Subject: crewless survey boat, twelve a year

Hello,

We survey harbours, rivers and shallow coast, and we build our own field equipment. Manned launches tie up two people each. We want an unmanned surface survey boat that carries a multibeam sonar and also lowers or tows a probe over the stern. We need twelve a year.

A working day is ten hours in salt water without refuelling or charging, mostly at 5 knots, with 8 knots to reach the site. The hull itself may draw 0.45 m.

The sonar head is 240 mm long, 350 wide and 140 high, with four M8 threads 150 apart lengthwise and 140 across. Allow 25 kg with its motion sensor. It must see past the hull at work and be safe when the boat grounds.

The probe weighs up to 50 kg, on 50 m of 6 mm cable, raised at 0.5 m/s. At work the cable must fall at least 0.4 m behind the propellers. For changing probes it must hang within 0.5 m of the stern.

The boat travels by road: 2.55 m wide, 6.2 m long and 1,500 kg dry at most. A crane lifts it with full tanks. It gets pushed stern-first against pontoons 0.5 m high, with about 500 N, and the propellers must survive that. A lost radio link or a stop button must stop all drives. If you choose petrol, ventilate to ISO 11105.

Aim for 90,000 euros a boat without the sonar, and no more than 15,000 euros of tooling for the whole series.

We have a fitting and welding shop. Nearby suppliers do composites, castings, plastics and rubber moulding, machining, sheet and tube work, forging, painting and electronics.

Regards,
Field Equipment

# The design

**What the day's work asks for**

Four loads shape the boat. The probe pulls 50 x 9.81 = 490 N on the cable. The sonar hangs in the stream at 5 knots. The engines push on the stern. The crane lifts about 1,500 kg. Road width and dry mass limit everything else.

**Two hulls, with the sonar between them**

On a single hull the sonar could hang over the side. The 350 mm head would then limit the hull to 2.2 m on the road, and would meet every pontoon first. A well through a single keel would open the boat where it takes the ground. Two hulls leave a 572 mm tunnel for the head and also give a wide, steady deck. Their keels stand 1,300 apart.

**Petrol for propulsion, batteries for the instruments**

Two 7.3 kW outboards give 14.6 kW. If the day averages a third of that, it takes 49 kWh. A 12.8 V, 400 Ah battery stores 5.1 kWh in 43 kg, so electric drive needs some 410 kg more of them. Even without generator and starting batteries the boat would reach about 1.6 t.

Petrol wins, with a 50 litre tank in each hull. At 0.45 l/kWh one engine burns 33 litres in ten hours at full power. The 1.5 kW generator on the starboard tank adds about 9, at 0.6 l/kWh. Two house batteries in series carry the 24 V instruments and deck gear.

**A hull without moulds**

Moulds for hulls, deck and cabin in composite would use up the 15,000 euros of tooling. Laser-cut aluminium needs only jigs. So every hull plate is flat, folded or rolled one way: 5 mm 5052-H32 for bottom and transom, 4 mm for sides, deck and frames, 3 mm for the cabin. Many flat plates serve both sides, turned over. Most bars and tubes are sawn from 6061-T6, and pins are turned from 316 stainless steel. At twelve boats a year no part earns a casting or moulding tool.

**Engines on a thin transom**

One engine's static thrust, taken as 1.1 kN, acts 0.69 m below the transom notch: about 750 N m. A 5 mm plate alone would flex. Each engine therefore has a welded 20 mm pad, 296 wide and 540 high, that reaches from the notch to about 30 mm above the bottom's seam and leads the moment into well floor and bottom. Knees and a flange stiffen the tongue between the engines.

Each engine has a 1.2 kN steering actuator on a bar that tilts with it. Its lever is shortest at one lock, 130 mm, which gives 157 N m. Some 500 N of side force on the leg, 150 mm behind the steering axis, asks for 75. Beyond 15 degrees of trim the controller centres the engine first, because the cowl would otherwise meet the well's walls.

**Getting the probe out and back**

A fixed gantry can't hang the cable 0.4 m behind the propellers and also within 0.5 m of the stern. A hinged A-frame can. Lowered, its cable falls 490 mm behind the middle of the propellers. Raised by 36 degrees, it hangs 0.3 m behind the transom's top, between the guards.

At the winch's rated pull of 690 N, the lowered frame needs 690 x 2.02 m = 1.39 kN m with the cable's run to the winch included, plus about 0.66 for its own estimated 45 kg. The two 40 mm cylinders are rated for 4 kN m together, on levers of 0.83 m lowered and 0.72 m raised. Load-holding valves lock them.

The legs are 110 x 40 x 3 box. At the winch's peak pull of 1.39 kN each takes about 800 N m near the knee, or some 40 MPa through the bolt rows.

**Fifty metres in one layer**

A 170 mm barrel would need 93 turns, 600 mm of drum, or a second layer that cuts into the first. A 340 mm barrel holds 46 working and three dead turns in 315 mm. The 50 kg probe asks for 490 x 0.173 = 85 N m, and the 90:1 gear motor gives 120 at 0.57 m/s. The motor sits inside the barrel, where it takes no deck space. A belt drives the level wind at 6.43 mm a turn, 7% over the cable's diameter. The sheaves bend the cable on 240 mm, forty times its diameter.

**Lowering the sonar without binding**

A self-locking screw jack rated 1.5 kN moves the head 560 mm, down to a shoulder on the screw. The face then stands 740 - 560 = 180 mm above the tips of the skegs. That is about 20 mm above the keels, so they touch the ground first; 600 mm of travel would put it 20 mm below them. Raised, it is above the tunnel roof.

Two close-fitting poles would bind if welding pulled them out of line. Only the 60 x 5 pole guides, in bushes at the ends of a 520 mm tube. The 50 mm pole floats 3 mm each way and merely stops rotation. At 5 knots the head drags about 170 N, 0.68 m below the guide: 11 MPa in the pole. The motion sensor shares the head's plate, so it measures any tilt.

**Petrol vapour, sea water and the stop loop**

Each power bay has a 200 m3/h blower against the 118 required. It draws through a duct that ends 60 mm above the bay's sole. Cooling water enters by welded standpipes that end about 300 mm above the waterline, so a failed hose doesn't flood a hull. Buttons, radio relay and watchdog lie in series. Opening that loop drops the deck-gear contactor, sets the winch brake and stops both engines and the generator. The engines' power tilt runs from their own 12 V batteries, which the contactor doesn't cut. Each tilt motor is therefore fed through a relay under the cowl, held by the engine's run circuit; its 1.8 W coil takes 1.8 / 12 = 0.15 A.

**Cables and hoses**

Cables leave the control box through sealed transits and run along trays in each hull. Each engine's starter leads and control cable share one hose, which arches over the motor well. A slip ring takes the tow cable's cores off the drum.

**Building and servicing**

Frames and tunnel come first, then bottoms, sides, transom and decks. The aft hulls, bridge and forepeaks are air-tested through their drain plugs before painting. Tanks, batteries and generator go in through deck hatches with a 1,035 x 420 opening; the generator's mounting is 407 wide. The outboards follow, then winch and A-frame as finished units. The cabin is welded and fitted out aside and comes after them, screwed down on a gasket. The aft bilge pumps lift out on hangers.

**Check against the brief**

- Width: met, 2.33 of 2.55 m over the fender.
- Length: met, 5.64 of 6.2 m with the frame lowered, its longest position.
- Dry mass: met by estimate, 1,325 of 1,500 kg; to be weighed.
- Hull draught: met by estimate, 0.39 of 0.45 m at the transom; to be measured with full tanks and the probe hanging. Lowered engine legs reach 0.58 m.
- 5 and 8 knots, and ten hours: to be tested. The starboard tank has about 8 litres in hand.
- Sonar fit and view: met. Safe grounding: met on hard, even ground, where the keels stand 20 mm below the lowered head and touch first; they hide only some 2 degrees below the horizontal. A stone between the keels can still strike the lowered head, and mud into which they sink can press on it. Ahead of such ground the controller must raise it fully, and no survey is possible there; the model has no forward sounder to warn it yet. Raising takes 28 s at the jack's 20 mm/s, some 70 m of way at 5 knots. The jack's 1.5 kN far exceeds the 245 N of 25 kg. The need stays open: the head wants a guard or a yielding mount, unless the buyer agrees to leave such ground unsurveyed.
- Probe, cable length and hoisting speed: met, with 50 kg, 50 m and 0.57 m/s. Towing isn't shown: the probe's drag at 5 knots must be worked out against the winch's 690 N, and the cable checked for the tow roller's 126 mm bend.
- Cable fall: met with the engines trimmed right down, 0.44 m behind the propeller hubs. At 15 degrees of trim under 0.3 m would be left, so the controller holds both engines right down while cable is out. Raised, the cable hangs 0.3 m from the stern: met.
- Pontoon push: met with the frame raised. Fully tilted engines would reach past the guards, so afloat the controller stops the tilt at 15 degrees, where the propellers are still over 80 mm inside the guards. The guards stand 0.21 m aft of the cowls and 0.35 m above the water. 500 N in mid-span gives at most 500 x 710 / 4 / 906 = 98 MPa, against some 200 at which annealed 316 stainless steel yields.
- Crane lift: to be proof-tested. If two eyes carry all, each sees 7.4 kN, or 12 MPa of plain tension in its ring. Ring bending, sling angle and deck welds have to be worked out first.
- Stop on lost link or button: provided for all drives, to be tested. The engines' power tilt has its own relays for this.
- ISO 11105: met on rated blower flow; installed flow to be tested. Vent area is in doubt: the blower bore's 7,850 mm2 exceeds the 7,400 asked, but the blower's wheel obstructs it. Its free area must be obtained, or a separate vent added.
- Salt water: aluminium, 316 and four anodes; corrosion to be watched in service.
- Cost: not costed. Plate construction serves the tooling limit. Parts, labour and jigs must be priced against the 90,000 and 15,000 euros before release.

Some weak spots remain. The masthead light is only 65 mm above the side lights, so the boat isn't fit for night running under the collision rules. The side lights must come down to the cabin's sides, at least 1 m below the masthead light; their brackets, sealed cable entries and leads have to be worked out. At full tilt the engine hoses bend tighter than advised, on an estimated 70 mm radius. As starter leads run in them close to petrol, they need more length, to be found at full tilt; with the engines down, the longer loops must still clear the steering gear from lock to lock. The boat trims about 130 mm by the stern; a weight plan must show what has to move forward. The cable's grip depends on three dead turns wound under tension. Hull strength in waves still has to be proved.

The model that follows has neither the lower side lights nor the longer hoses yet, and both hold up its release, as do the open points above on the sonar's grounding, the vent area and the cost. The controller's limits can be set before the first launch.

design.py (build123d, millimetres) builds the pieces and their assembly, and ends with product, the parts list, where each made piece names the folder of its shop programs. Its other words: bodies: what moves as one, the first standing still; joins: how the copies of a body hold; joints: a tree, each at 0 in the pose drawn; loops: pins that close a linkage; couples: gears, screws, belts and cables; cables: drawn only; order: each copy with the way it comes from, and how far; show: about six seconds of the product at work; yearly: how many are made in a year; spec: the ratings, loads, sizes and flows of such a product; drives: what moves each axis; tools: tool points with their payload; balances: it walks, flies, swims or balances; harnesses: wires and cables with their ends, holds and runs, cut to length. Part 1 of 7:

FILE: design.py
"""Unmanned survey catamaran, 4.5 m, with twin outboards, stern A-frame, winch and sonar lift."""
import math
from copy import deepcopy
from functools import cache

from build123d import *

# x runs forward from the top of the transom, y to port, z up from the tips of the skegs.
# With full tanks it floats at z = 580 at the transom and 450 at the forefoot.


def sin(a):
    return math.sin(math.radians(a))


def cos(a):
    return math.cos(math.radians(a))


def tan(a):
    return math.tan(math.radians(a))


def ring(pcd, count, start=0):
    return [(pcd / 2 * cos(start + 360 * k / count), pcd / 2 * sin(start + 360 * k / count)) for k in range(count)]


def corners(length, width, x=0, y=0):
    return [(x + i * length / 2, y + j * width / 2) for i in SIDES for j in SIDES]


SIDES = (1, -1)  # port, starboard
CUT = Mode.SUBTRACT
UP, DOWN, FORE, AFT, PORT, STARBOARD = (0, 0, 1), (0, 0, -1), (1, 0, 0), (-1, 0, 0), (0, 1, 0), (0, -1, 0)
CLEAR = {3: 3.4, 4: 4.5, 5: 5.5, 6: 6.6, 8: 9, 10: 11, 12: 13.5}  # clearance holes, ISO 273
G_HALF, UNC_58, UNF_78 = 20.955, 15.875, 22.2  # G1/2 pipe, 5/8-11 UNC antenna mount, 7/8-14 UNF tilt tube
PITCH = {3: 0.5, 4: 0.7, 5: 0.8, 6: 1, 8: 1.25, 10: 1.5, 12: 1.75, 16: 1.5, 20: 2.5, G_HALF: 1.814, UNC_58: 2.309, UNF_78: 1.814}
VENT = 4  # hole in each tube that is welded shut
BEND_R = {2: 2, 3: 4, 4: 5, 6: 8, 8: 10}  # inside radius by thickness

BOTTOM_T, PLATE_T, CABIN_T = 5, 4, 3
DECK = 1350
SHEER = DECK - PLATE_T
KNUCKLE_Y, KNUCKLE_Z, FLARE = 1110, 1050, 6
ENTRY_X, ENTRY_R, INNER_R = 2500, 5200, 6300
BOW_X, BOW_DECK_X = 4540, 4485
TRANSOM_Z, RAKE, DECK_AFT = 1015, 11, 725
HULL_Y, INNER_Y = 650, 290  # keel and tunnel side
KEEL_X, KEEL_Z, KEEL_DROP = 3060, 160, 0.014
FOREFOOT_R, FOREFOOT_ANGLE = 1080, 58
RULING_AFT, DEADRISE = 2.1, 0.53  # run and rise of the bottom's straight lines, a unit outboard
BUTT_X, DECK_BUTTS = 1900, (2102, 3152, 3702)  # seams that suit a 3 m plate; the deck's are welded from above, down into the web beneath
ROOF_Z, RAMP_X, RAMP_Z = 724, 3750, 960  # top of the tunnel roof and of the motor well's floor
WELL_Y, NOTCH_Y, NOTCH_Z = 822, 420, 800
SPLAY_X, SPLAY = 170, 25  # from here aft the wings turn outward, clear of a trimmed engine on full lock
FRAME_X = (800, 1400, 2600, 3150, 4100)
BULKHEAD_X, FRAME_DEPTH, SOLE_Z = (2100, 3700), 60, 420
BEARER_X = 1850  # floor under the fore end of house batteries and generator
SIDE_STRINGER_Z, BOTTOM_STRINGER_Y, STRINGER = 760, 190, (40, 5)
STRINGER_X = (180, BULKHEAD_X[0])
STRINGER_PLAY = 0.5  # all round a stringer in the frames' notches
RAIL_H, RAIL_D = 80, 50
EYES, EYE_H, EYE_PAD_T = [(958, 1035), (3569, 895)], 72, 6
KNEE_T, KNEE_TOE = 8, 25  # under the lifting eyes and the A-frame's hinges
BOW_EYE_Z = 890
ANODE_X, ANODE_Z, ANODE_PITCH = (600, 1700), 470, 110
TONGUE_KNEE_T, TONGUE_KNEE_DEPTH, TONGUE_KNEE_END, TONGUE_FLANGE = 10, 80, 420, (50, 8)  # they stiffen the transom between the engines
DRAIN_D, DRAIN_H, DRAIN_THREAD = 28, 12, 16  # each closed space is drained and air-tested through a plug at its low end
TRANSOM_DRAIN_Z, ROOF_DRAIN_X, PEAK_DRAIN = 226, (760, 3085), (20, 28)  # the last: degrees round the forefoot, and distance from the keel
HAND_HOLE_Z, PEAK_HOLE_Y, LIMBER_D = 1150, 600, 50  # hand holes in the bridge's webs and the collision bulkheads

# Hatches: cover length, width and screws along each long side
COAMING, GASKET_T, GASKET_GAP, COVER_LAP, COVER_H = 25, 6, 4, 10, 28  # the screws close on spacers, and squeeze the sponge by a third
DECK_HATCH, LID, DOOR, WELL_LID = (1105, 490, 5), (720, 700, 3), (520, 620, 3), (580, 540, 3)
HATCH_X, HATCH_Y = 1402.5, 555
FINGER_NOTCH = (100, 16)  # in both end skirts of each cover
SPACER_D, SPACER_GRIP = {6: 10, 8: 14}, 0.5  # the gasket keeps its spacers when the cover is off

# Cabin
CABIN_X, CABIN_Y, CABIN_LEAN, REAR_RAKE = 2268, 738, 4.3, 14.3
REAR_Y, REAR_SWEEP, SHOULDER_X, SHOULDER = 440, 12, 3745, 17
CROWN_X, CROWN_Z, ROOF_FALL = 3030, 2187, 16
CHEEK_X, EAVE_X, EAVE_Z, NOSE_X = 2937, 3330, 1788, 4226
BANDS = {  # three points of each bevel between walls and roof
    "rear": [(2464, 0, 2122), (2464, 400, 2122), (2580, 0, CROWN_Z)],
    "corner": [(2464, REAR_Y, 2122), (2508, 682, 2090), (2634, 560, CROWN_Z)],
    "aft": [(2600, 682, 2090), (2900, 682, 2090), (2900, 560, CROWN_Z)],
    "middle": [(2900, 682, 2090), (SHOULDER_X, 698, 1888), (3010, 560, CROWN_Z)],
    "fore": [(SHOULDER_X, 698, 1888), (NOSE_X, 557, 1796), (3725, 570, 1988)],
    "nose": [(NOSE_X, 0, EAVE_Z), (4170, 0, 1860), (NOSE_X, 400, EAVE_Z)],
}
HOUSE = [(2900, 650), (3750, 615), (4246, 515)]  # plan of the dark, recessed forward walls
HOUSE_RAKE = 12
SILL_T, FLANGE_T, FLANGE_W = 12, 6, 50
FLANGE_Z = DECK + SILL_T + GASKET_GAP
SILL_HOLES = [(x, s * y) for s in SIDES for x, y in [(2304, 200), (2356, 690), (2640, 706), (2900, 700), (3300, 603), (3750, 584), (4205, 492), (4211, 170)]]
LID_X, DOOR_Z = 3535, 1700
LOUVRE, LOUVRE_X, LOUVRE_Z = (108, 310), 2661, 1860
LOUVRE_HOLES = [(x, z) for x in (-45, 45) for z in (-143, 143)]
TRAP_W, TRAP_Z, TRAP_DEPTH, TRAP_DRAIN = 104, (-150, 185), 32, (40, 6)  # water trap behind each louvre
GRAB_Y, GRAB_Z, GRAB_SPAN, GRAB_OUT = 600, 1780, 590, 125
LEDGE, LEDGE_AT = (45, 220, 18), (125, 30)  # on the rear corners; above and inboard of the middle of the grab rail
ROOF_BOLTS = [(2880, s * 160) for s in SIDES]  # they blank the holes for two further aerials
TUBE_D, TUBE_WALL, TUBE_R = 25, 2.5, 75
VENT_X, VENT_Y, VENT_D, VENT_WALL, VENT_R, VENT_RISE, VENT_LIP = 2706, 250, 60, 4, 90, 105, 10
VENT_HOLES = corners(50, 76)
INLET_AT, SWITCH_AT, CHARGER_AT, CHARGER_RAIL = (3430, 1700), (3430, 1540), (3060, 1880), (30, 12)  # x and z on the port side
PANEL_HOLE = 22.3  # IEC 60947
STOP_Y, STOP_Z = 380, 1930  # stop buttons

# Mast
ROOF_TOP = CROWN_Z + CABIN_T
MAST_Y, MAST_Z, MAST_T, HEAD_H = 430, 2612, 6, 66
MAST_AFT_X, MAST_FOOT_X, MAST_TOP_X = 2656, 3058, 2905
HEAD_PLAN = [(2672, 450), (2842, 450), (2918, 150)]
BACK_PLAY = 0.8  # at each end of the head's back plate, between the folded fairing's legs
HEAD_TOP = MAST_Z + MAST_T + HEAD_H + MAST_T
SHELF_Z, SHELF_T = 2377, 5
SHELF_RIB_L, SHELF_RIB_H, SHELF_RIB_Y = 55, 60, 585
RADAR_X, RADAR_HOLES = 2633, [(x, y) for x in (-114, 114) for y in (-70, 70)]
RADAR_LEADS = [(21, s * 176) for s in SIDES]  # data and supply
STALK_X, WHIP_X, GNSS_X, ANTENNA_Y, GNSS_H = 2246, 2716, 2792, 560, 238

# Stern guards
GUARD_Z, GUARD_X, GUARD_Y = 935, -665, (320, 1030)
STRUT_D, STRUT_WALL, STRUT_Z, STRUT_X, GUARD_FOOT_T = 20, 2, 790, -395, 8
GUARD_BOLTS = (-75, 45)  # along the transom from the guard's end
GUARD_PAD_T = 15  # tapped pads inside the closed wings

# Outboards, about their own centre plane. Long shaft: 508 from the transom's top to the anti-ventilation plate
TILT_X, TILT_Z, STEER_X, STEER_ARM = 75, 845, -15, 170
PROP_X, PROP_Z, PROP_D, PROP_PITCH = -365, 112, 198, 203  # 7.8 x 8 inch
PLATE_END = -378  # of the anti-ventilation plate; at full tilt the guard lies between it and the blades, whatever their angle
# Interlock, from the trim sender and the steering potentiometer: an engine steers lock to lock up to 15 degrees of trim;
# beyond that the controller centres it first, and holds it centred.
# Afloat it stops the tilt at 15 degrees, and while cable is out it holds both engines right down.
TILT_RANGE, STEER_RANGE = 65, 35
PAD_T, ENGINE_BOLTS = 20, [(y, z) for z in (-38, -230) for y in (-120, 120)]  # below the notch
PAD_W, PAD_SIDE, PAD_H = 296, 500, 540  # an engine's pad spans the transom from the notch down to the bottom's seam, clear of the drain
RAM_Z, RAM_ANCHOR, RAM_EYE, ARM_TOP, BAR = 905, 480, 18, 890, 40  # steering actuator
TILT_TUBE, BAR_LOCK, LOCK_DEPTH = 110, 122, 6
BAR_END, BAR_LUG_Y, BAR_LUG_T, JOURNAL_D, JOURNAL_SEAT, JOURNAL_HEAD = 530, 80, 10, 20, 25, 4  # the bar's inboard bearing, on the tilt axis
JOURNAL_LENGTH = HULL_Y - BAR_END - BAR_LUG_Y + 4
RAM_LENGTH = math.hypot(STEER_X + STEER_ARM - TILT_X, RAM_ANCHOR)

# A-frame, about its hinge: the legs run along -x
HINGE_X, HINGE_Z, FRAME_Y, FRAME_ANGLE, FRAME_SWING = 1080, 1430, 845, 31, 36.3  # the swing is the cylinders' whole stroke
LEG_H, LEG_W, LEG_WALL = 110, 40, 3
SLEEVE_D, SLEEVE_BORE, SLEEVE_HOLE, SLEEVE_PROUD = 13, 8.4, 13.5, 0.5  # the crush sleeves pass the leg's outer wall, so the screws bear on them whatever the extrusion's width
LEG_START, KNEE, KNEE_ANGLE, LEG_END = 62, 1135, 18, 1985
BEAM_W, BEAM_WALL, BEAM_END_T, BRACE = 60, 5, 8, 40
FOOT_W, FOOT_BOLT, BOLT_ROW = 33.6, 95, (-30, 0, 30)
SPLICE_T, SPLICE_H, SPLICE_BOLTS = 8, 94, (95, 40)
PIN_D, BUSH_D, CLEVIS_GAP, CLEVIS_T, CLEVIS_R, KEEPER = 25, 32, 46, 12, 60, 50
BLOCK_X, SHEAVE_Z, CHEEK_R, CHEEK_GAP, CHEEK_T = 1730, (66, -640), 195, 70, 5
SHEAVE_R, SHEAVE_W, RIM_GAP = 120, 40, 2  # radius to the cable's centre, width over the bearings, gap to each cheek
CHEEK_TAIL = (275, 110)  # aft of and below the lower axle
TOW_ROLLER, TOW_ROLLER_R, TOW_ROLLER_BORE = (-196, -703), 63, 16.5  # a cable that trails aft runs under it
BEAD_D, BEAD_PROUD, BEAD_END = 12, 1.5, 60  # round edge where the cable leaves the cheeks, to so many degrees forward
FALL = 450  # stowed drop; raising the frame takes up 190 of it and leaves the termination 130 below the cheeks
LUG_X, LUG_H, LUG_T, LUG_GAP, LUG_PIN = 1092, 30, 8, 22, 16
CYLINDER_X, CYLINDER_PAD_T, BARREL_LENGTH = 300, 10, 622

# Winch, about the drum's axis
DRUM_X, DRUM_Z, FLANGE_D, DRUM_T = 940, 1660, 460, 6
BARREL_D, BARREL_WALL, DRUM_HALF, TIE_R = 340, 4, 175, 156
TABS, TAB_ANGLE, TAB_H, TAB_SLOT = (45, 135, 225, 315), 10, 5.5, (5.6, 29.9)  # the barrel's tabs take the torque from slots in both flanges
CABLE_D, TURNS, DEAD_TURNS = 6, 46, 3  # 50 m pay out from one layer; the dead turns stay on and hold the pull
TAIL_R, TAIL_SLANT, TAIL_SLOT, TAIL_SLOT_AT = BARREL_D / 2 + 4, 20, (52, 8), 34  # the cable's tail leaves the barrel on a tangent, aslant through the drive flange
TAIL_CLAMP, TAIL_CLAMP_AT, TAIL_CLAMP_HOLES = (32, 12, 14), 80, ring(20, 2)  # it holds the tail outside that flange
TAIL_SCREWS = slice(-len(TAIL_CLAMP_HOLES), None)  # it takes the same screws as the cable transits, and the last of them
WINCH_Y, WINCH_T, TOWER_X, TOWER_Z, TOWER_W, TOWER_T = 260, 10, 246, 175, 65, 12
SEAT_Y, SEAT_W, SEAT_T, FEET_X = 230, 50, 20, (-80, 200)
FOOT_Z = DECK + SEAT_T - DRUM_Z
WIND_SCREW, WIND_ROD, WIND_LEAD = (-200, -176), (-150, -230), 4
PULLEY_TEETH, PULLEY_D, PULLEY_Y = (90, 56), (142.1, 88), (205, 225)  # HTD 5M
WIND_PITCH = WIND_LEAD * PULLEY_TEETH[0] / PULLEY_TEETH[1]  # 7% over the cable, for a jacket that is oversize or flattened
WIND_HALF = TURNS * WIND_PITCH / 2
BELT_SPAN, BELT_COVER_Y, BELT_POSTS = math.hypot(*WIND_SCREW), 200, [(110, 0), (185, 0)]  # centres for a 900 belt, and its guard
SHROUD = [(-86, 36), (-36, 86), (BELT_SPAN + 25, 61), (BELT_SPAN + 61, 25)]
SHROUD_H = WINCH_Y - BELT_COVER_Y - CABIN_T
BUSH_GROOVE = 10  # from a bush's flange to the set screw that keeps it in
TRUNNION_SEAT = 59.98  # 60 g6: the 6012's inner ring stands still under its load, and slides on by hand
HUB_RING_Y, HUB_RING_W, HUB_FLOAT = DRUM_HALF + DRUM_T + 6, 18, 0.4  # that ring floats between the trunnion's shoulder and a spacer
HUB_PCD, OUTPUT_PCD, MOTOR_PCD, TRUNNION_PCD, HOUSING_PCD = 124, 63, 90, 44, 90

# Sonar lift
SONAR_X, TRUNK, LIFT_STROKE = 2750, (600, 500), 560  # lowered, the head stays 20 above the keels
POLE_D, POLE_WALL, POLE_Y, POLE_Z = 60, 5, 130, (885, 2085)
STEADY_D, STEADY_FLOAT = 50, 3  # the starboard pole alone guides; the port one only keeps it from turning, in one oblong bush, and floats so far each way
GUIDE_D, GUIDE_BORE, GUIDE_Z, WELL_LID_T = 76, 63, (930, 1450), 12
WELL_TOP = DECK + COAMING + GASKET_GAP + WELL_LID_T
CROSSHEAD_W, CROSSHEAD_T, SONAR_PLATE_T, SONAR_PLATE_Z = 90, 20, 12, POLE_Z[0] - 5
WEB_X = (FRAME_X[1], BULKHEAD_X[0], SONAR_X - TRUNK[0] / 2 - PLATE_T, SONAR_X + TRUNK[0] / 2, BULKHEAD_X[1])

# Equipment below deck and in the cabin
SOLE_Y, SOLE_T, POWER_SOLE_X, BAY_SOLE_X = (340, 860), 10, (790, 1925), (2590, 3165)
SOLE_TOP = SOLE_Z + SOLE_T
SCUTTLE_X, SCUTTLE_Y = (2400, 2875, 3060), (305, 575, 670)  # manholes from the cabin to the electronics bays, wider over the bilge pumps
KERB_W, KERB_H = 14, 20
DUCT_D, DUCT_AT, COOLER_DUCT, NOZZLE_HOLES = 100, (2990, -455), 130, ring(130, 3, 85)
DUCT_HOLES = [(x, y) for x in (2930, 3030) for y in (SCUTTLE_Y[0] - KERB_W / 2, SCUTTLE_Y[1] + KERB_W / 2)]
TANK, TANK_X, FILLER_OFF = (260, 390, 520), 1185, 135  # 50 litres, 100 from generator and house battery
DECK_FILLS, FILL_THREAD, FILL_TAIL, BREATHER_TAIL = [(1215, s * 855) for s in SIDES], 68, 38, 16  # they also vent the tanks, over 900 from the air intakes (ISO 10088)
PUMP_X, PUMP_BED, PUMP_BED_AFT = FRAME_X[2] - 75, 70, 55
HANGER_X, HANGER_Z, HANGER_W, HANGER_T = EYES[0][0], 218, 100, 6  # each aft pump stands in the low end of its bilge, on a hanger that lifts out through the hatch
HANGER_TOE, HANGER_BACK, HANGER_TAB, HANGER_LUG_T, HANGER_HOLES = 41, 52, 110, 10, [(s * 25, 88) for s in SIDES]
DETECTOR_Z, EXTINGUISHER_AT, START_BATTERY_AT = 490, (690, 1200), (955, 475)
DISTRIBUTOR_AT, CABIN_TRAY_AT, CABIN_TRAY = (2580, 1580), (3000, 1510), (100, 205, 150)  # x and z on the cabin's port side, just inside the door; the tray's length, width and reach to its ties
COOLER_OUTLET, EXHAUST = (2476, 1255), (2050, 655)  # x and z on the starboard tunnel side
INTAKES, GRATING = [(1955, 245), (2460, -215)], (28, 5, 10)  # cooling water: x and distance outboard of the starboard keel; length, width and pitch of the slots
STANDPIPE_D, STANDPIPE_WALL, STANDPIPE_TOP, STAY_REACH = 50, 5, 830, 145  # seacocks, strainers and hoses are 300 above the waterline, in reach from the deck
TRUNK_OUTLET, WELL_OUTLETS = (2476, 1305), [(s * 520, 1250) for s in SIDES]  # bilge water leaves 700 above the waterline, into sonar trunk and motor well
HAND_HOLE, HAND_HOLE_D, HAND_HOLE_SCREWS = (470, 860), 150, ring(178, 4, 45)  # x and z in the wing walls
# Each power bay holds 1.3 m3, for which ISO 11105 asks 118 m3/h and 7400 mm2: it has 200 m3/h, and 7850 mm2 that no flap shuts
BLOWER_AT, BLOWER_BORE, BLOWER_OUT, SCROLL_D, SCROLL_H = (690, 1145), 100, 81, 150, 110  # y and z on the well bulkhead, 450 from the intake
BLOWER_FLANGE, BLOWER_HOLES = (140, 130, 6), corners(124, 110)
BAY_DUCT_D, BAY_DUCT_WALL, BAY_DUCT_Z, DUCT_BRACKET_Z = 110, 3, SOLE_TOP + 60, (760, 1020)
AIR_SLOT, AIR_SLOTS, AIR_PITCH, AIR_BOX, AIR_BOX_AT = (140, 10), 6, 24, (160, 50, 210), (270, 850)  # intake in each wing wall, and the water trap behind it
TAIL, WATER_TAIL = 42, 13.5
RACK_X, RACK_Y, RACK_T, MOUNT_H, RAIL_W, RAIL_T = (3190, 4130), 445, 6, 30, 40, 20
RACK_TOP = DECK + RAIL_T + MOUNT_H + RACK_T
RACK_MOUNTS = corners(640, 560, 3550)
BOX, BOX_X, BOX_T = (460, 380, 80), 3475, 2
BOARD, BOARD_X, BOARD_T, BOARD_LIFT = (190, 160), (-122, 102), 1.6, 15
FUSE_BOARD = (130, 160)
BOX_POSTS = corners(420, 340)
TRAY_Y, TRAY_Z, TRAY_H = INNER_Y + FRAME_DEPTH / 2 + CABIN_T, 1100, 250
TRAY_X, BAY_TRAY_X = (FRAME_X[0] - 10, BULKHEAD_X[0]), (BULKHEAD_X[0] + PLATE_T, 2880)
RIGGING_Y, RIGGING_Z, RIGGING_D = 440, 1000, 30
CASES = {  # length, width, height and screw of each boxed unit
    "House battery": (240, 365, 300, 8), "Start battery": (125, 200, 175, 6), "Generator": (490, 365, 470, 8), "Air conditioner": (380, 200, 290, 6),
    "Distributor": (300, 200, 100, 6), "Charger": (300, 170, 110, 6), "Power pack": (170, 400, 190, 8), "Bilge pump": (70, 70, 105, 5),
    "Extinguisher": (300, 100, 105, 6), "Vapour detector": (50, 50, 30, 5),
    "Computer": (160, 190, 80, 5), "Network switch": (160, 200, 50, 5), "Radio": (160, 110, 50, 5), "Sonar processor": (160, 210, 100, 5), "Inertial unit": (100, 110, 70, 5),
    "Dome camera": (100, 100, 75, 5), "Bow camera": (70, 80, 130, 5), "Side light": (80, 60, 130, 5), "Masthead light": (40, 50, 45, 5), "Stern light": (40, 50, 45, 5),
}


# ---- Planes, places and features that many pieces share

def across(x):
    """Sketch in y and z; extrudes forward."""
    return Plane.YZ.offset(x)


def along(y):
    """Sketch in x and z; extrudes to starboard."""
    return Plane.XZ.offset(-y)


def level(z):
    return Plane.XY.offset(z)


def spot(at, up=UP, x=None):
    return Plane(at, x_dir=x or (FORE if abs(tuple(up)[0]) < 1e-9 else None), z_dir=up).location


def point(place, x=0, y=0, z=0):
    return (place * Pos(x, y, z)).position


def way(place, direction=UP):
    return point(place, *direction) - place.position


def outline(points, mode=Mode.ADD):
    """A polygon in the open sketch; a third number rounds that corner."""
    face = Face(Wire.make_polygon([p[:2] for p in points]))
    for x, y, radius in (p for p in points if len(p) == 3):
        face = face.fillet_2d(radius, [face.vertices().sort_by_distance((x, y, 0))[0]])
    add(face, mode=mode)


def symmetric(half):
    """An outline from its port half."""
    return [*half, *[(p[0], -p[1], *p[2:]) for p in reversed(half)]]


def panel(x0, x1, y0, y1, radius=0, mode=Mode.ADD):
    outline([(*p, radius) if radius else p for p in [(x0, y0), (x1, y0), (x1, y1), (x0, y1)]], mode)


def holes(points, d, mode=CUT):
    if points:
        with Locations(*points):
            Circle(d / 2, mode=mode)


def folded(points, t):
    """The section of a folded sheet that lies to the left of the points."""
    line = [Vector(p) for p in points]
    left = [Vector(a.Y - b.Y, b.X - a.X).normalized() for a, b in zip(line, line[1:])]
    near, far = [], []
    for p, a, b in zip(line, [left[0], *left], [*left, left[-1]]):
        q, turn = p + (a + b) * (t / (1 + a.dot(b))), a.cross(b).Z
        radii = [(), ()] if abs(turn) < 1e-9 else [(BEND_R[t] + t,), (BEND_R[t],)][::1 if turn > 0 else -1]
        near.append((p.X, p.Y, *radii[0]))
        far.append((q.X, q.Y, *radii[1]))
    outline(near + far[::-1])


def pan(length, width, depth, t, z=0):
    """A sheet with four flanges. Its outer face lies at z; a negative depth turns the flanges down."""
    for plane, span, run in ((Plane.XZ, length, width), (Plane.YZ, width, length)):
        with BuildSketch(plane) as section:
            folded([(-span / 2, z + depth), (-span / 2, z), (span / 2, z), (span / 2, z + depth)][::1 if depth > 0 else -1], t)
        extrude(section.sketch, amount=run / 2 - t - BEND_R[t] - t / 2, both=True)


def block(xs, ys, zs, radius=0, mode=Mode.ADD):
    with BuildSketch(level(min(zs))) as plan:
        panel(*sorted(xs), *sorted(ys), radius)
    extrude(plan.sketch, amount=abs(zs[1] - zs[0]), mode=mode)


def boss(at, toward, d, length, mode=Mode.ADD):
    with BuildSketch(Plane(at, z_dir=toward)) as face:
        Circle(d / 2)
    extrude(face.sketch, amount=length, mode=mode)


def bore(at, toward, d, depth):
    boss(at, toward, d, depth, CUT)


def turned(points, plane=Plane.XZ, mode=Mode.ADD):
    """Revolves a profile of (radius, height) about the plane's upright axis."""
    with BuildSketch(plane) as profile:
        outline(points)
    revolve(profile.sketch, Axis(plane.origin, plane.y_dir), mode=mode)


def bent_tube(points, d, wall, radius):
    with BuildLine() as path:
        FilletPolyline(*points, radius=radius)
    with BuildSketch(Plane(points[0], z_dir=Vector(points[1]) - Vector(points[0]))) as section:
        Circle(d / 2)
        Circle(d / 2 - wall, mode=CUT)
    sweep(section.sketch, path.wire())


def trim(at, outward):
    """Saws off what lies beyond a plane."""
    split(bisect_by=Plane(at, z_dir=outward), keep=Keep.BOTTOM)


def facing(skin, toward, ruling=None):
    """The faces of a skin that look one way; with a ruling, all the faces of that rolled or folded plate."""
    toward = Vector(toward).normalized()
    if ruling is None:
        return [f for f in skin.faces() if f.normal_at().dot(toward) > 0.99999]
    return [f for f in skin.faces() if abs(f.normal_at().dot(Vector(ruling))) < 1e-6 and f.normal_at().dot(toward) > 0.5]


def plating(faces, t):
    """A plate on the outside of moulded faces: its edges are square, and leave a vee for the weld."""
    add(Solid.thicken(deepcopy(Shell(faces) if len(faces) > 1 else faces[0]), t))


def web(skin, plane, t):
    """The outline of a flat plate of thickness t that fits inside a skin."""
    for cut, mode in ((plane, Mode.ADD), (plane.offset(t), Mode.INTERSECT)):
        add([cut.to_local_coords(f) for f in skin.intersect(Face.make_rect(12000, 12000, cut)).faces()], mode=mode)


def between(skin, x0, x1):
    with BuildPart() as length:
        add(skin)
        block((x0, x1), (-1500, 1500), (0, 3000), mode=Mode.INTERSECT)
    return length.part


def other_hand(part):
    with BuildPart() as twin:
        mirror(part, about=Plane.XZ)
    return twin.part


def turned_over(part):
    """Where a flat plate of the port side lies when it is turned over for starboard."""
    n = max(part.faces(), key=lambda f: f.area).normal_at()
    middle = Plane(part.center(CenterOf.MASS), z_dir=n)
    origin, x_dir, z_dir = (Vector(v.X, -v.Y, v.Z) for v in (middle.origin, middle.x_dir, -n))
    return Plane(origin, x_dir, z_dir).location * middle.location.inverse()


def transom_x(z, out=0):
    return (TRANSOM_Z - z) * tan(RAKE) - out / cos(RAKE)


def on_transom(y, z, out=0):
    """On the transom: x to starboard, y up its slope, z aft."""
    return spot((transom_x(z), y, z), (-cos(RAKE), 0, -sin(RAKE)), STARBOARD) * Pos(0, 0, out)


def on_rear(y, z):
    """On the cabin's rear wall: x up its slope, z aft."""
    return spot((CABIN_X + (z - DECK) * tan(REAR_RAKE), y, z), REAR_OUT, REAR_UP) * Pos(0, 0, CABIN_T)


def on_roof(x):
    return Pos(x, 0, CROWN_Z - (x - CROWN_X) * tan(ROOF_FALL)) * Rot(0, ROOF_FALL, 0) * Pos(0, 0, CABIN_T)


def on_side(x, z, s):
    """On the inside of a cabin side: y up its slope, z outboard."""
    return spot((x, s * (CABIN_Y - (z - DECK) * tan(CABIN_LEAN)), z), (0, s * cos(CABIN_LEAN), sin(CABIN_LEAN)), (-s, 0, 0))


def on_dark_panel(x, z):
    """On the port one: x up, z outboard."""
    return spot((x, HOUSE[0][1] - (x - HOUSE[0][0]) * HOUSE_TAPER, z), (HOUSE_TAPER, 1, 0), UP) * Pos(0, 0, CABIN_T)


def splay_y(x):
    return WELL_Y + (SPLAY_X - x) * tan(SPLAY)


WING_SLOPE = math.degrees(math.atan2(SHEER - TRANSOM_Z, DECK_AFT))
REAR_UP, REAR_OUT = (sin(REAR_RAKE), 0, cos(REAR_RAKE)), (-cos(REAR_RAKE), 0, sin(REAR_RAKE))
A_FRAME = Pos(HINGE_X, 0, HINGE_Z) * Rot(0, FRAME_ANGLE, 0)
WINCH = Pos(DRUM_X, 0, DRUM_Z)
WING = Pos(CYLINDER_X, 0, TRANSOM_Z + CYLINDER_X * tan(WING_SLOPE)) * Rot(0, -WING_SLOPE, 0) * Pos(0, 0, PLATE_T)
CYLINDER_FOOT, CYLINDER_EYE = point(WING, z=CYLINDER_PAD_T + LUG_H), point(A_FRAME, -LUG_X, 0, -LEG_H / 2 - LUG_H)
CYLINDER_LENGTH = (CYLINDER_EYE - CYLINDER_FOOT).length
LOUVRES = [on_side(LOUVRE_X, LOUVRE_Z, s) * Pos(0, 0, CABIN_T) for s in SIDES]
TRAPS = [louvre * Pos(0, 0, -CABIN_T - TRAP_DEPTH) for louvre in LOUVRES]
HOUSE_TAPER = (HOUSE[0][1] - HOUSE[1][1]) / (HOUSE[1][0] - HOUSE[0][0])
INLET, MAIN_SWITCH = on_dark_panel(*INLET_AT), on_dark_panel(*SWITCH_AT)
SPLAY_PLANE = Plane((SPLAY_X, WELL_Y, 0), (-cos(SPLAY), sin(SPLAY), 0), (sin(SPLAY), cos(SPLAY), 0))
GUARD_FEET = [on_transom(s * y, GUARD_Z + (BOTTOM_T + GUARD_FOOT_T - 2) * sin(RAKE), BOTTOM_T) for s in SIDES for y in GUARD_Y]
ENGINE_PADS = [on_transom(s * HULL_Y, NOTCH_Z, BOTTOM_T) for s in SIDES]
TRANSOM_DRAINS = [on_transom(s * HULL_Y, TRANSOM_DRAIN_Z) for s in SIDES]
ROOF_DRAINS = [spot((x, 0, ROOF_Z), DOWN) for x in ROOF_DRAIN_X]
TONGUE = on_transom(0, TRANSOM_Z, BOTTOM_T)


# ---- Hull: one skin, from which the plates are taken

def flank(y, lean, radius, hand):
    """What lies inside a side that runs straight and then turns in to the bow on one radius."""
    with BuildPart() as room:
        with BuildSketch(Plane((0, y, KNUCKLE_Z), FORE, (0, sin(lean), cos(lean)))):
            with BuildLine():
                run = Line((-200, 0), (ENTRY_X, 0))
                entry = JernArc(run @ 1, (1, 0), radius, -hand * 25)
                Polyline(entry @ 1, ((entry @ 1).X, -hand * 2600), (-200, -hand * 2600), run @ 0)
            make_face()
        extrude(amount=1200, both=True)
    return room.part


def bottom_ruling(hand):
    return Vector(-RULING_AFT, hand, DEADRISE).normalized()


def bottom(hand):
    """What lies above one side of the vee bottom: flat aft, rolled up to the stem."""
    ruling, keel = bottom_ruling(hand), Vector(1, 0, -KEEL_DROP)
    with BuildPart() as room:
        with BuildSketch(Plane((KEEL_X, HULL_Y, KEEL_Z), keel - ruling * keel.dot(ruling), -hand * ruling)):
            with BuildLine():
                run = Line((-2500, 0), (0, 0))
                forefoot = JernArc(run @ 1, (1, 0), FOREFOOT_R, FOREFOOT_ANGLE)
                stem = PolarLine(forefoot @ 1, 2000, FOREFOOT_ANGLE)
                Polyline(stem @ 1, (-2500, (stem @ 1).Y), run @ 0)
            make_face()
        extrude(amount=4000, both=True)
    return room.part


def sheer_profile():
    with BuildPart() as room:
        with BuildSketch(Plane.XZ):
            outline([(transom_x(0), 0), (BOW_X, 0), (BOW_X, KNUCKLE_Z), (BOW_DECK_X, SHEER), (DECK_AFT, SHEER), (0, TRANSOM_Z)])
        extrude(amount=1300, both=True)
    return room.part


def bridge():
    with BuildPart() as room:
        with BuildSketch(Plane.XZ):
            outline([(-100, ROOF_Z), (RAMP_X, ROOF_Z, BEND_R[PLATE_T]), (2 * BOW_X - RAMP_X, 2 * RAMP_Z - ROOF_Z), (BOW_X, 1500), (-100, 1500)])
        extrude(amount=HULL_Y - 5, both=True)
    return room.part


@cache
def hull_skin(whole):
    """The whole boat, or the port hull alone."""
    with BuildPart() as skin:
        add(flank(INNER_Y, 0, INNER_R, -1))
        for hand in SIDES:
            add(bottom(hand), mode=Mode.INTERSECT)
        if whole:
            mirror(about=Plane.XZ)
            add(bridge())
        for lean in (FLARE, -FLARE):
            side = flank(KNUCKLE_Y, lean, ENTRY_R, 1)
            add(side, mode=Mode.INTERSECT)
            add(other_hand(side), mode=Mode.INTERSECT)
        add(sheer_profile(), mode=Mode.INTERSECT)
    return skin.part


@cache
def hull_length(fore):
    return between(hull_skin(False), *((BUTT_X, 5000) if fore else (-100, BUTT_X)))


def bottom_plate(fore, hand):
    with BuildPart() as plate:
        plating(facing(hull_length(fore), (0.2, hand, -1), bottom_ruling(hand)), BOTTOM_T)
    return plate.part


def side_plate(fore, lean):
    with BuildPart() as plate:
        plating(facing(hull_length(fore), PORT, (0, sin(lean), cos(lean))), PLATE_T)
    return plate.part


def make_aft_outer_bottom():
    return bottom_plate(False, 1)


def make_aft_inner_bottom():
    return bottom_plate(False, -1)


def make_port_outer_bottom():
    return bottom_plate(True, 1)


def on_bottom(x, off):
    """On the flat run of the starboard bottom: z inward, x up its steepest slope."""
    fall = Vector(KEEL_DROP, math.copysign(DEADRISE - RULING_AFT * KEEL_DROP, off), 0)
    return spot((x, -HULL_Y - off, bottom_z(x, off)), fall + UP, (-fall.X, -fall.Y, fall.dot(fall)))


def forepeak_drain(s):
    """On the inner bottom's forefoot, with z outward."""
    (angle, off), ruling, keel = PEAK_DRAIN, bottom_ruling(-1), Vector(1, 0, -KEEL_DROP)
    section = Plane((KEEL_X, HULL_Y, KEEL_Z), keel - ruling * keel.dot(ruling), ruling).location
    at, out = point(section, FOREFOOT_R * sin(angle), FOREFOOT_R * (1 - cos(angle))), way(section, (sin(angle), -cos(angle), 0))
    at += ruling * ((HULL_Y - off - at.Y) / ruling.Y)
    return spot((at.X, s * at.Y, at.Z), (out.X, s * out.Y, out.Z))


def drain_holes(*places):
    with Locations(*places):
        Hole(DRAIN_D / 2 + 0.15, 2 * BOTTOM_T)


def grating(intake):
    with BuildSketch(Plane(on_bottom(*intake))) as slots:
        with GridLocations(0, GRATING[2], 1, 3):
            SlotOverall(*GRATING[:2])
    extrude(slots.sketch, amount=2 * BOTTOM_T, both=True, mode=CUT)


def make_starboard_outer_bottom():
    with BuildPart() as plate:
        mirror(make_port_outer_bottom(), about=Plane.XZ)
        grating(INTAKES[0])
    return plate.part


def make_port_inner_bottom():
    with BuildPart() as plate:
        add(bottom_plate(True, -1))
        drain_holes(forepeak_drain(1))
    return plate.part


def make_starboard_inner_bottom():
    with BuildPart() as plate:
        mirror(make_port_inner_bottom(), about=Plane.XZ)
        grating(INTAKES[1])
    return plate.part


def make_aft_side():
    return side_plate(False, FLARE)


def make_port_side():
    return side_plate(True, FLARE)


def make_starboard_side():
    return other_hand(make_port_side())


def make_aft_strake():
    return side_plate(False, -FLARE)


def make_port_strake():
    return side_plate(True, -FLARE)


def make_starboard_strake():
    return other_hand(make_port_strake())


def make_aft_tunnel_side():
    with BuildPart() as plate:
        plating(facing(hull_length(False), STARBOARD), PLATE_T)
        with BuildSketch(along(INNER_Y)):
            panel(-50, DECK_AFT + PLATE_T, ROOF_Z - PLATE_T, DECK)
        extrude(amount=PLATE_T, mode=CUT)
    return plate.part


def make_port_tunnel_side():
    back = PLATE_T * (BOW_X - ENTRY_X) / INNER_R  # above the tunnel roof it butts against the bow
    with BuildPart() as skin:
        add(hull_length(True))
        with BuildSketch(Plane.XZ):
            outline([(BOW_X - back, RAMP_Z - 20), (BOW_X + 10, RAMP_Z - 20), (BOW_X + 10, SHEER), (BOW_DECK_X - back, SHEER), (BOW_X - back, KNUCKLE_Z)])
        extrude(amount=-KNUCKLE_Y, mode=CUT)
    with BuildPart() as plate:
        plating(facing(skin.part, STARBOARD, UP), PLATE_T)
        transit_opening("Port cross transit", PLATE_T)
        with BuildSketch(along(INNER_Y)):
            holes([TRUNK_OUTLET], 22.5, Mode.ADD)
        extrude(amount=PLATE_T, mode=CUT)
    return plate.part


def make_starboard_tunnel_side():
    with BuildPart() as plate:
        mirror(make_port_tunnel_side(), about=Plane.XZ)
        with BuildSketch(along(PLATE_T - INNER_Y)):
            holes([COOLER_OUTLET], 22.5, Mode.ADD)
            holes([EXHAUST], 40.5, Mode.ADD)
        extrude(amount=PLATE_T, mode=CUT)
    return plate.part


def make_aft_tunnel_roof():
    with BuildPart() as plate:
        with BuildSketch(level(ROOF_Z)):
            panel(DECK_AFT + PLATE_T, BUTT_X, PLATE_T - INNER_Y, INNER_Y - PLATE_T)
        extrude(amount=-PLATE_T)
        drain_holes(ROOF_DRAINS[0])
    return plate.part


def tunnel_top():
    hull = flank(INNER_Y - PLATE_T, 0, INNER_R + PLATE_T, -1)
    with BuildPart() as room:
        add(between(bridge(), BUTT_X, BOW_X))
        add([hull, other_hand(hull)], mode=CUT)
    return room.part


def make_fore_tunnel_roof():
    with BuildPart() as plate:
        plating(facing(tunnel_top(), DOWN, PORT), PLATE_T)
        with BuildSketch(level(ROOF_Z)):
            with Locations((SONAR_X, 0)):
                RectangleRounded(TRUNK[0] - 30, TRUNK[1], 40)
        extrude(amount=-PLATE_T, mode=CUT)
        drain_holes(ROOF_DRAINS[1])
    return plate.part


def make_transom():
    with BuildPart() as plate:
        plating(facing(hull_skin(True), way(ENGINE_PADS[0])), BOTTOM_T)
        for s, pad in zip(SIDES, ENGINE_PADS):
            with BuildSketch(Plane(pad)):
                top, foot = (HULL_Y - splay_y(transom_x(NOTCH_Z + rise * cos(RAKE))) for rise in (300, 0))
                outline([(s * top, 300), (s * foot, 0, 15), (s * (HULL_Y - NOTCH_Y), 0, 40), (s * (HULL_Y - NOTCH_Y), 300)])
                holes(ENGINE_BOLTS[:2], CLEAR[12], Mode.ADD)
                with Locations((s * 230, -60)):
                    SlotOverall(100, 30)  # scupper
            extrude(amount=-BOTTOM_T, mode=CUT)
        with BuildSketch(*[Plane(foot) for foot in GUARD_FEET]):
            holes([(0, z) for z in GUARD_BOLTS], CLEAR[10], Mode.ADD)
        extrude(amount=-BOTTOM_T, mode=CUT)
        drain_holes(*TRANSOM_DRAINS)
    return plate.part


def make_transom_knee():
    """Beside a guard's inner foot: down the transom, and on under the well floor along the tunnel side"""
    floor, top = ROOF_Z - PLATE_T, [point(TONGUE, 0, -TONGUE_FLANGE[1], out) for out in (TONGUE_FLANGE[0] - 5, 0)]
    heel = floor - TONGUE_KNEE_DEPTH
    with BuildPart() as knee:
        with BuildSketch(Plane.XZ):
            outline([(transom_x(floor, BOTTOM_T), floor), *[(p.X, p.Z) for p in top[::-1]], (transom_x(heel, TONGUE_KNEE_DEPTH + 3 * BOTTOM_T), heel, 60),
                     (TONGUE_KNEE_END / 3, heel, 200), (TONGUE_KNEE_END, floor - KNEE_TOE), (TONGUE_KNEE_END, floor)])
        extrude(amount=TONGUE_KNEE_T / 2, both=True)
    return knee.part


def make_transom_flange():
    (width, t), half = TONGUE_FLANGE, NOTCH_Y - 10
    with BuildPart() as flange:
        with BuildSketch(Plane.XZ):
            outline([(-half, 0), (half, 0), (half, 15), (GUARD_Y[0], width, 20), (-GUARD_Y[0], width, 20), (-half, 15)])
        extrude(amount=t)
    return flange.part


def make_drain_boss():
    return sleeve(DRAIN_THREAD, DRAIN_D, DRAIN_H)


def make_drain_plug():
    r = DRAIN_THREAD / 2
    with BuildPart() as screw:  # DIN 908
        turned([(0, -DRAIN_H), (r - 1, -DRAIN_H), (r, 1 - DRAIN_H), (r, 0), (10.5, 0), (10.5, 3), (0, 3)])
        hexagon(8, 3, -7.5, CUT)
    return screw.part


def make_bow_plate():
    with BuildPart() as plate:
        plating(facing(hull_skin(True), FORE), PLATE_T)
    return plate.part


def make_bow_strake():
    with BuildPart() as plate:
        plating(facing(hull_skin(True), (SHEER - KNUCKLE_Z, 0, BOW_X - BOW_DECK_X)), PLATE_T)
    return plate.part


def make_well_floor():
    with BuildPart() as plate:
        with BuildSketch(level(ROOF_Z)):
            aft = transom_x(ROOF_Z - PLATE_T)
            outline(symmetric([(DECK_AFT + PLATE_T, WELL_Y + 12), (SPLAY_X, WELL_Y + 12), (aft, splay_y(aft) + 12)]))
        extrude(amount=-PLATE_T)
    return plate.part


def hand_hole(at, covered=True):
    with Locations(at):
        Circle(HAND_HOLE_D / 2 + 0.5, mode=CUT)
        holes(HAND_HOLE_SCREWS * covered, 4)


def make_well_bulkhead():
    with BuildPart() as plate:
        with BuildSketch(across(DECK_AFT)):
            panel(-WELL_Y - 12, WELL_Y + 12, ROOF_Z, SHEER)
            holes([(s * RIGGING_Y, RIGGING_Z) for s in SIDES], 40.5)
            holes(WELL_OUTLETS, 22.5)
            hand_hole((0, HAND_HOLE_Z))
            with Locations(*[(s * BLOWER_AT[0], BLOWER_AT[1]) for s in SIDES]):
                Circle(BLOWER_BORE / 2, mode=CUT)
                holes(BLOWER_HOLES, CLEAR[5])
        extrude(amount=PLATE_T)
        for side in HANDS:
            transit_opening(f"{side} well transit", PLATE_T)
    return plate.part


def make_wing_wall():
    x, floor = AIR_BOX_AT
    with BuildPart() as plate:
        with BuildSketch(along(WELL_Y + PLATE_T)):
            outline([(SPLAY_X, ROOF_Z), (DECK_AFT, ROOF_Z), (DECK_AFT, SHEER), (SPLAY_X, TRANSOM_Z + SPLAY_X * tan(WING_SLOPE))])
            with Locations(*[(x, floor + AIR_SLOT[1] / 2 + k * AIR_PITCH) for k in range(AIR_SLOTS)]):
                SlotOverall(*AIR_SLOT, mode=CUT)
            hand_hole(HAND_HOLE)
        extrude(amount=PLATE_T)
    return plate.part


def make_intake_wall():
    """Air climbs over its rim, 480 above the waterline; spray runs back out by the lowest slot"""
    half, depth, height = AIR_BOX[0] / 2, *AIR_BOX[1:]
    with BuildPart() as wall:
        with BuildSketch():
            folded([(-half, 0), (-half, depth), (half, depth), (half, 0)], CABIN_T)
        extrude(amount=height, dir=UP)
    return wall.part


def make_intake_floor():
    half, depth = AIR_BOX[0] / 2 + 2 * CABIN_T, AIR_BOX[1] + 2 * CABIN_T
    with BuildPart() as plate:
        with BuildSketch():
            outline([(-half, 0), (half, 0), (half, depth, 10), (-half, depth, 10)])
        extrude(amount=-CABIN_T)
    return plate.part


def make_wing_splay():
    with BuildPart() as plate:
        with BuildSketch(SPLAY_PLANE):
            web(sheer_profile(), SPLAY_PLANE, PLATE_T)
            panel(PLATE_T * tan(SPLAY), 2 * SPLAY_X, ROOF_Z, DECK, mode=Mode.INTERSECT)
        extrude(amount=PLATE_T, dir=SPLAY_PLANE.z_dir)
    return plate.part


def make_wing_top():
    wing = hull_length(False).split(along(WELL_Y), Keep.BOTTOM).split(SPLAY_PLANE, Keep.TOP)
    with BuildPart() as plate:
        plating(facing(wing, way(WING)), PLATE_T)
    return plate.part


def deck_outline(x0, x1):
    add([level(SHEER).to_local_coords(f) for f in facing(between(hull_skin(True), x0, x1), UP)])


def hatch_opening(size, mode=CUT):
    RectangleRounded(size[0] - 2 * (COVER_LAP + COAMING), size[1] - 2 * (COVER_LAP + COAMING), 15, mode=mode)


def make_aft_deck():
    with BuildPart() as plate:
        with BuildSketch(level(SHEER)):
            deck_outline(0, DECK_BUTTS[0])
            with Locations(*[(HATCH_X, s * HATCH_Y) for s in SIDES]):
                hatch_opening(DECK_HATCH)
            holes(DECK_FILLS, FILL_THREAD + 0.5)
        extrude(amount=PLATE_T)
        for side in HANDS:
            transit_opening(f"{side} deck transit", PLATE_T)
    return plate.part


def scuttle(s, grown=0, mode=Mode.ADD):
    (aft, step, fore), (inner, narrow, wide) = ((a - grown, b + grown, c + grown) for a, b, c in (SCUTTLE_X, SCUTTLE_Y))
    r = 20 + grown
    plan = [(aft, inner, r), (fore, inner, r), (fore, narrow, r), (step, narrow, 20 - grown), (step, wide, r), (aft, wide, r)]
    outline([(x, s * y, radius) for x, y, radius in plan][::s], mode)


def make_middle_deck():
    with BuildPart() as plate:
        with BuildSketch(level(SHEER)):
            deck_outline(*DECK_BUTTS[:2])
            with Locations((SONAR_X, 0)):
                hatch_opening(WELL_LID)
            for s in SIDES:
                scuttle(s, mode=CUT)
        extrude(amount=PLATE_T)
        for side in HANDS:
            transit_opening(f"{side} floor transit", PLATE_T)
    return plate.part


def make_scuttle_kerb():
    """Keeps water on the cabin's floor from the gear below; it drains by the gap aft, over the bilge pump"""
    with BuildPart() as kerb:
        with BuildSketch(level(DECK)):
            scuttle(1, KERB_W)
            scuttle(1, mode=CUT)
            with Locations((SCUTTLE_X[0], SCUTTLE_Y[2] - 50)):
                Rectangle(4 * KERB_W, 30, mode=CUT)
            holes(DUCT_HOLES, 6)
        extrude(amount=KERB_H)
    return kerb.part


def make_duct_plate():
    (aft, inner), (_, outer) = DUCT_HOLES[:2]
    with BuildPart() as plate:
        with BuildSketch(level(DECK + KERB_H)):
            panel(aft - 18, SCUTTLE_X[2] + KERB_W, -outer - KERB_W / 2, KERB_W / 2 - inner, 6)
            holes([(x, -y) for x, y in DUCT_HOLES], CLEAR[6])
            with Locations(DUCT_AT):
                Circle(DUCT_D / 2 + 0.5, mode=CUT)
                holes(NOZZLE_HOLES, 4)
        extrude(amount=PLATE_T)
    return plate.part


def plain_deck(x0, x1):
    with BuildPart() as plate:
        with BuildSketch(level(SHEER)):
            deck_outline(x0, x1)
        extrude(amount=PLATE_T)
    return plate.part


def make_fore_deck():
    return plain_deck(*DECK_BUTTS[1:])


def make_bow_deck():
    """Welded to the tunnel sides through the open bow, before the bow plates close it."""
    return plain_deck(DECK_BUTTS[2], 5000)


def side_y(z):
    return KNUCKLE_Y - abs(z - KNUCKLE_Z) * tan(FLARE)


def bottom_z(x, off=0):
    """Height of the flat run of the bottom, so far to one side of the keel."""
    return KEEL_Z + (KEEL_X - x - RULING_AFT * abs(off)) * KEEL_DROP + DEADRISE * abs(off)

def ring_frame(x, floor=SOLE_Z):
    with BuildPart() as frame:
        with BuildSketch(across(x)) as section:
            web(hull_skin(False), across(x), PLATE_T)
        extrude(amount=PLATE_T)
        box = section.sketch_local.bounding_box()
        inner, outer, top = int(box.min.X + 0.01) + FRAME_DEPTH / 2, box.max.X - FRAME_DEPTH, SHEER - FRAME_DEPTH
        with BuildSketch(across(x)):
            outline([(inner, floor + 1, 20), (outer - (KNUCKLE_Z - floor) * tan(FLARE), floor + 1, 20), (outer, KNUCKLE_Z), (outer - 25, top, 40), (inner, top, 20)])
            panel(SOLE_Y[0] - 1, min(SOLE_Y[1] + 1, outer - 90), floor, floor + 20)
            holes([(HULL_Y, box.min.Y)], 70, Mode.ADD)  # limber hole
            if x < BULKHEAD_X[0]:
                deep, wide = (size + STRINGER_PLAY for size in STRINGER)
                panel(side_y(SIDE_STRINGER_Z) - deep, KNUCKLE_Y, SIDE_STRINGER_Z - STRINGER_PLAY, SIDE_STRINGER_Z + wide)
                for y in (HULL_Y - BOTTOM_STRINGER_Y, HULL_Y + BOTTOM_STRINGER_Y - STRINGER[1]):
                    panel(y - STRINGER_PLAY, y + wide, 0, bottom_z(x, BOTTOM_STRINGER_Y) + deep)
            if abs(x - HATCH_X) < DECK_HATCH[0] / 2:
                panel(inner, HATCH_Y + DECK_HATCH[1] / 2 - COVER_LAP - COAMING, top - 30, DECK)
        extrude(amount=PLATE_T, mode=CUT)
    return frame.part


def make_stern_frame():
    return ring_frame(FRAME_X[0])


def make_hatch_frame():
    return ring_frame(FRAME_X[1])


def make_sole_bearer():
    with BuildPart() as floor:
        add(ring_frame(BEARER_X))
        trim((0, 0, SOLE_Z), UP)
    return floor.part


def make_midship_frame():
    return ring_frame(FRAME_X[2])


def make_shoulder_frame():
    return ring_frame(FRAME_X[3])


def make_bow_frame():
    return ring_frame(FRAME_X[4], 680)


def make_main_bulkhead():
    with BuildPart() as plate:
        with BuildSketch(across(BULKHEAD_X[0])):
            web(hull_skin(False), across(BULKHEAD_X[0]), PLATE_T)
        extrude(amount=PLATE_T)
        transit_opening("Port bulkhead transit", PLATE_T)
        transit_opening("Port power transit", PLATE_T)
    return plate.part


def make_collision_bulkhead():
    with BuildPart() as plate:
        with BuildSketch(across(BULKHEAD_X[1])):
            web(hull_skin(False), across(BULKHEAD_X[1]), PLATE_T)
            hand_hole((PEAK_HOLE_Y, HAND_HOLE_Z))
        extrude(amount=PLATE_T)
    return plate.part


def cross_web(x, tight=False):
    """Ties the hulls together between tunnel roof and deck. The ends of the sonar trunk are tight; the others let water and a hand through."""
    half = INNER_Y + INNER_R - math.sqrt((INNER_R + PLATE_T) ** 2 - max(x - ENTRY_X, 0) ** 2)
    with BuildPart() as plate:
        with BuildSketch(Plane.YZ):
            panel(-half, half, 0, SHEER - ROOF_Z)
            hand_hole((0, HAND_HOLE_Z - ROOF_Z), tight)
            if not tight:
                Circle(LIMBER_D / 2, mode=CUT)
        extrude(amount=PLATE_T)
    return plate.part


def make_cross_web():
    return cross_web(WEB_X[0])


def make_aft_trunk_web():
    return cross_web(WEB_X[2], tight=True)


def make_trunk_web():
    return cross_web(WEB_X[3], tight=True)


def make_bow_web():
    return cross_web(WEB_X[4])


def make_stringer():
    with BuildPart() as bar:
        with BuildSketch(Plane.YZ):
            Rectangle(*STRINGER)
        extrude(amount=STRINGER_X[1] - STRINGER_X[0] - 1)
    return bar.part


def make_lifting_eye():
    with BuildPart() as eye:
        with BuildSketch(Plane.XZ):
            panel(-52, 52, EYE_PAD_T, EYE_H)
            holes([(0, EYE_H)], 104, Mode.ADD)
            holes([(0, EYE_H)], 52)
        extrude(amount=6, both=True)
    return eye.part


def make_eye_pad():
    with BuildPart() as pad:
        block((-62, 62), (-25, 25), (0, EYE_PAD_T), 10)
    return pad.part


def make_deck_knee():
    inner, toe = HATCH_Y + DECK_HATCH[1] / 2 - COVER_LAP - COAMING + 5, KNUCKLE_Z + 10
    with BuildPart() as knee:
        with BuildSketch(Plane.YZ):
            outline([(inner, SHEER), (side_y(SHEER), SHEER), (side_y(toe), toe), (side_y(toe) - KNEE_TOE, toe), (1010, SHEER - 70, 120), (inner, SHEER - KNEE_TOE)])
        extrude(amount=KNEE_T / 2, both=True)
    return knee.part


def make_fore_knee():
    x, y = EYES[1]
    with BuildPart() as knee:
        with BuildSketch(across(x - KNEE_T / 2)):
            web(hull_skin(False), across(x - KNEE_T / 2), KNEE_T)
            outline([(y - 50, DECK), (y - 50, SHEER - KNEE_TOE), (y + 75, KNUCKLE_Z + 25), (KNUCKLE_Y, KNUCKLE_Z + 25), (KNUCKLE_Y, DECK)], Mode.INTERSECT)
        extrude(amount=KNEE_T)
    return knee.part


def make_bow_eye():
    with BuildPart() as eye:
        with BuildSketch(Plane.XZ):
            panel(0, 28, -42, 42)
            holes([(28, 0)], 84, Mode.ADD)
            panel(-50, 0, -50, 50, mode=CUT)
            holes([(30, 0)], 36)
        extrude(amount=6, both=True)
    return eye.part


def make_rub_rail():
    y, nose, back = KNUCKLE_Y + PLATE_T, BOW_X + PLATE_T, RAIL_H / 2 * tan(FLARE)
    radius = (ENTRY_R + PLATE_T) * cos(FLARE)
    corner = y - radius + math.sqrt(radius ** 2 - (nose - ENTRY_X) ** 2)
    with BuildPart() as rail:
        with BuildLine() as path:
            for s in SIDES:
                Line((0, s * y, KNUCKLE_Z), (ENTRY_X, s * y, KNUCKLE_Z))
                TangentArc((ENTRY_X, s * y, KNUCKLE_Z), (nose, s * corner, KNUCKLE_Z), tangent=FORE)
            Line((nose, corner, KNUCKLE_Z), (nose, -corner, KNUCKLE_Z))
            fillet(path.vertices().group_by(Axis.X)[-1], 8)
        with BuildSketch(Plane((0, y, KNUCKLE_Z), PORT, FORE)):
            outline([(0, 0), (-back, -RAIL_H / 2), (RAIL_D, -RAIL_H / 2, 38), (RAIL_D, RAIL_H / 2, 38), (-back, RAIL_H / 2)])
            outline([(12, -26), (RAIL_D - 12, -26, 24), (RAIL_D - 12, 26, 24), (12, 26)], CUT)
        sweep(path=path.wire())
        trim((0, 0, TRANSOM_Z - 10), way(WING))
    return rail.part


def make_anode_pad():
    with BuildPart() as pad:
        with BuildSketch():
            RectangleRounded(ANODE_PITCH + 50, 50, 10)
            holes(ring(ANODE_PITCH, 2), 8)
        extrude(amount=12)
    return pad.part


def make_anode():
    with BuildPart() as anode:
        with BuildSketch():
            SlotOverall(220, 70)
        extrude(amount=30)
        fillet(anode.edges().group_by(Axis.Z)[-1], 12)
        with Locations(*[(x, y, 30) for x, y in ring(ANODE_PITCH, 2)]):
            CounterBoreHole(CLEAR[8] / 2, 10, 16)
    return anode.part


def make_engine_pad():
    """Carries the engine's thrust and weight into the well floor and the bottom, whose vee its foot follows"""
    half = [(PAD_W / 2, 0), (PAD_W / 2, -PAD_SIDE), (PAD_W / 2 - (PAD_H - PAD_SIDE) / DEADRISE, -PAD_H)]
    with BuildPart() as pad:
        with BuildSketch():
            outline([(-s * y, z, 10) for s in SIDES for y, z in half[::s]])
            holes(ENGINE_BOLTS[:2], CLEAR[12])
            holes(ENGINE_BOLTS[2:], 12)
        extrude(amount=PAD_T)
    return pad.part


# ---- Hatches: a welded coaming of tapped bars, a gasket and a folded cover

def hatch_holes(size):
    """Screws of the two long sides, then of the two ends."""
    x, y = (v / 2 - COVER_LAP - COAMING / 2 for v in size[:2])
    return [((x - 20) * (2 * k / (size[2] - 1) - 1), s * y) for s in SIDES for k in range(size[2])] + [(x, 0), (-x, 0)]
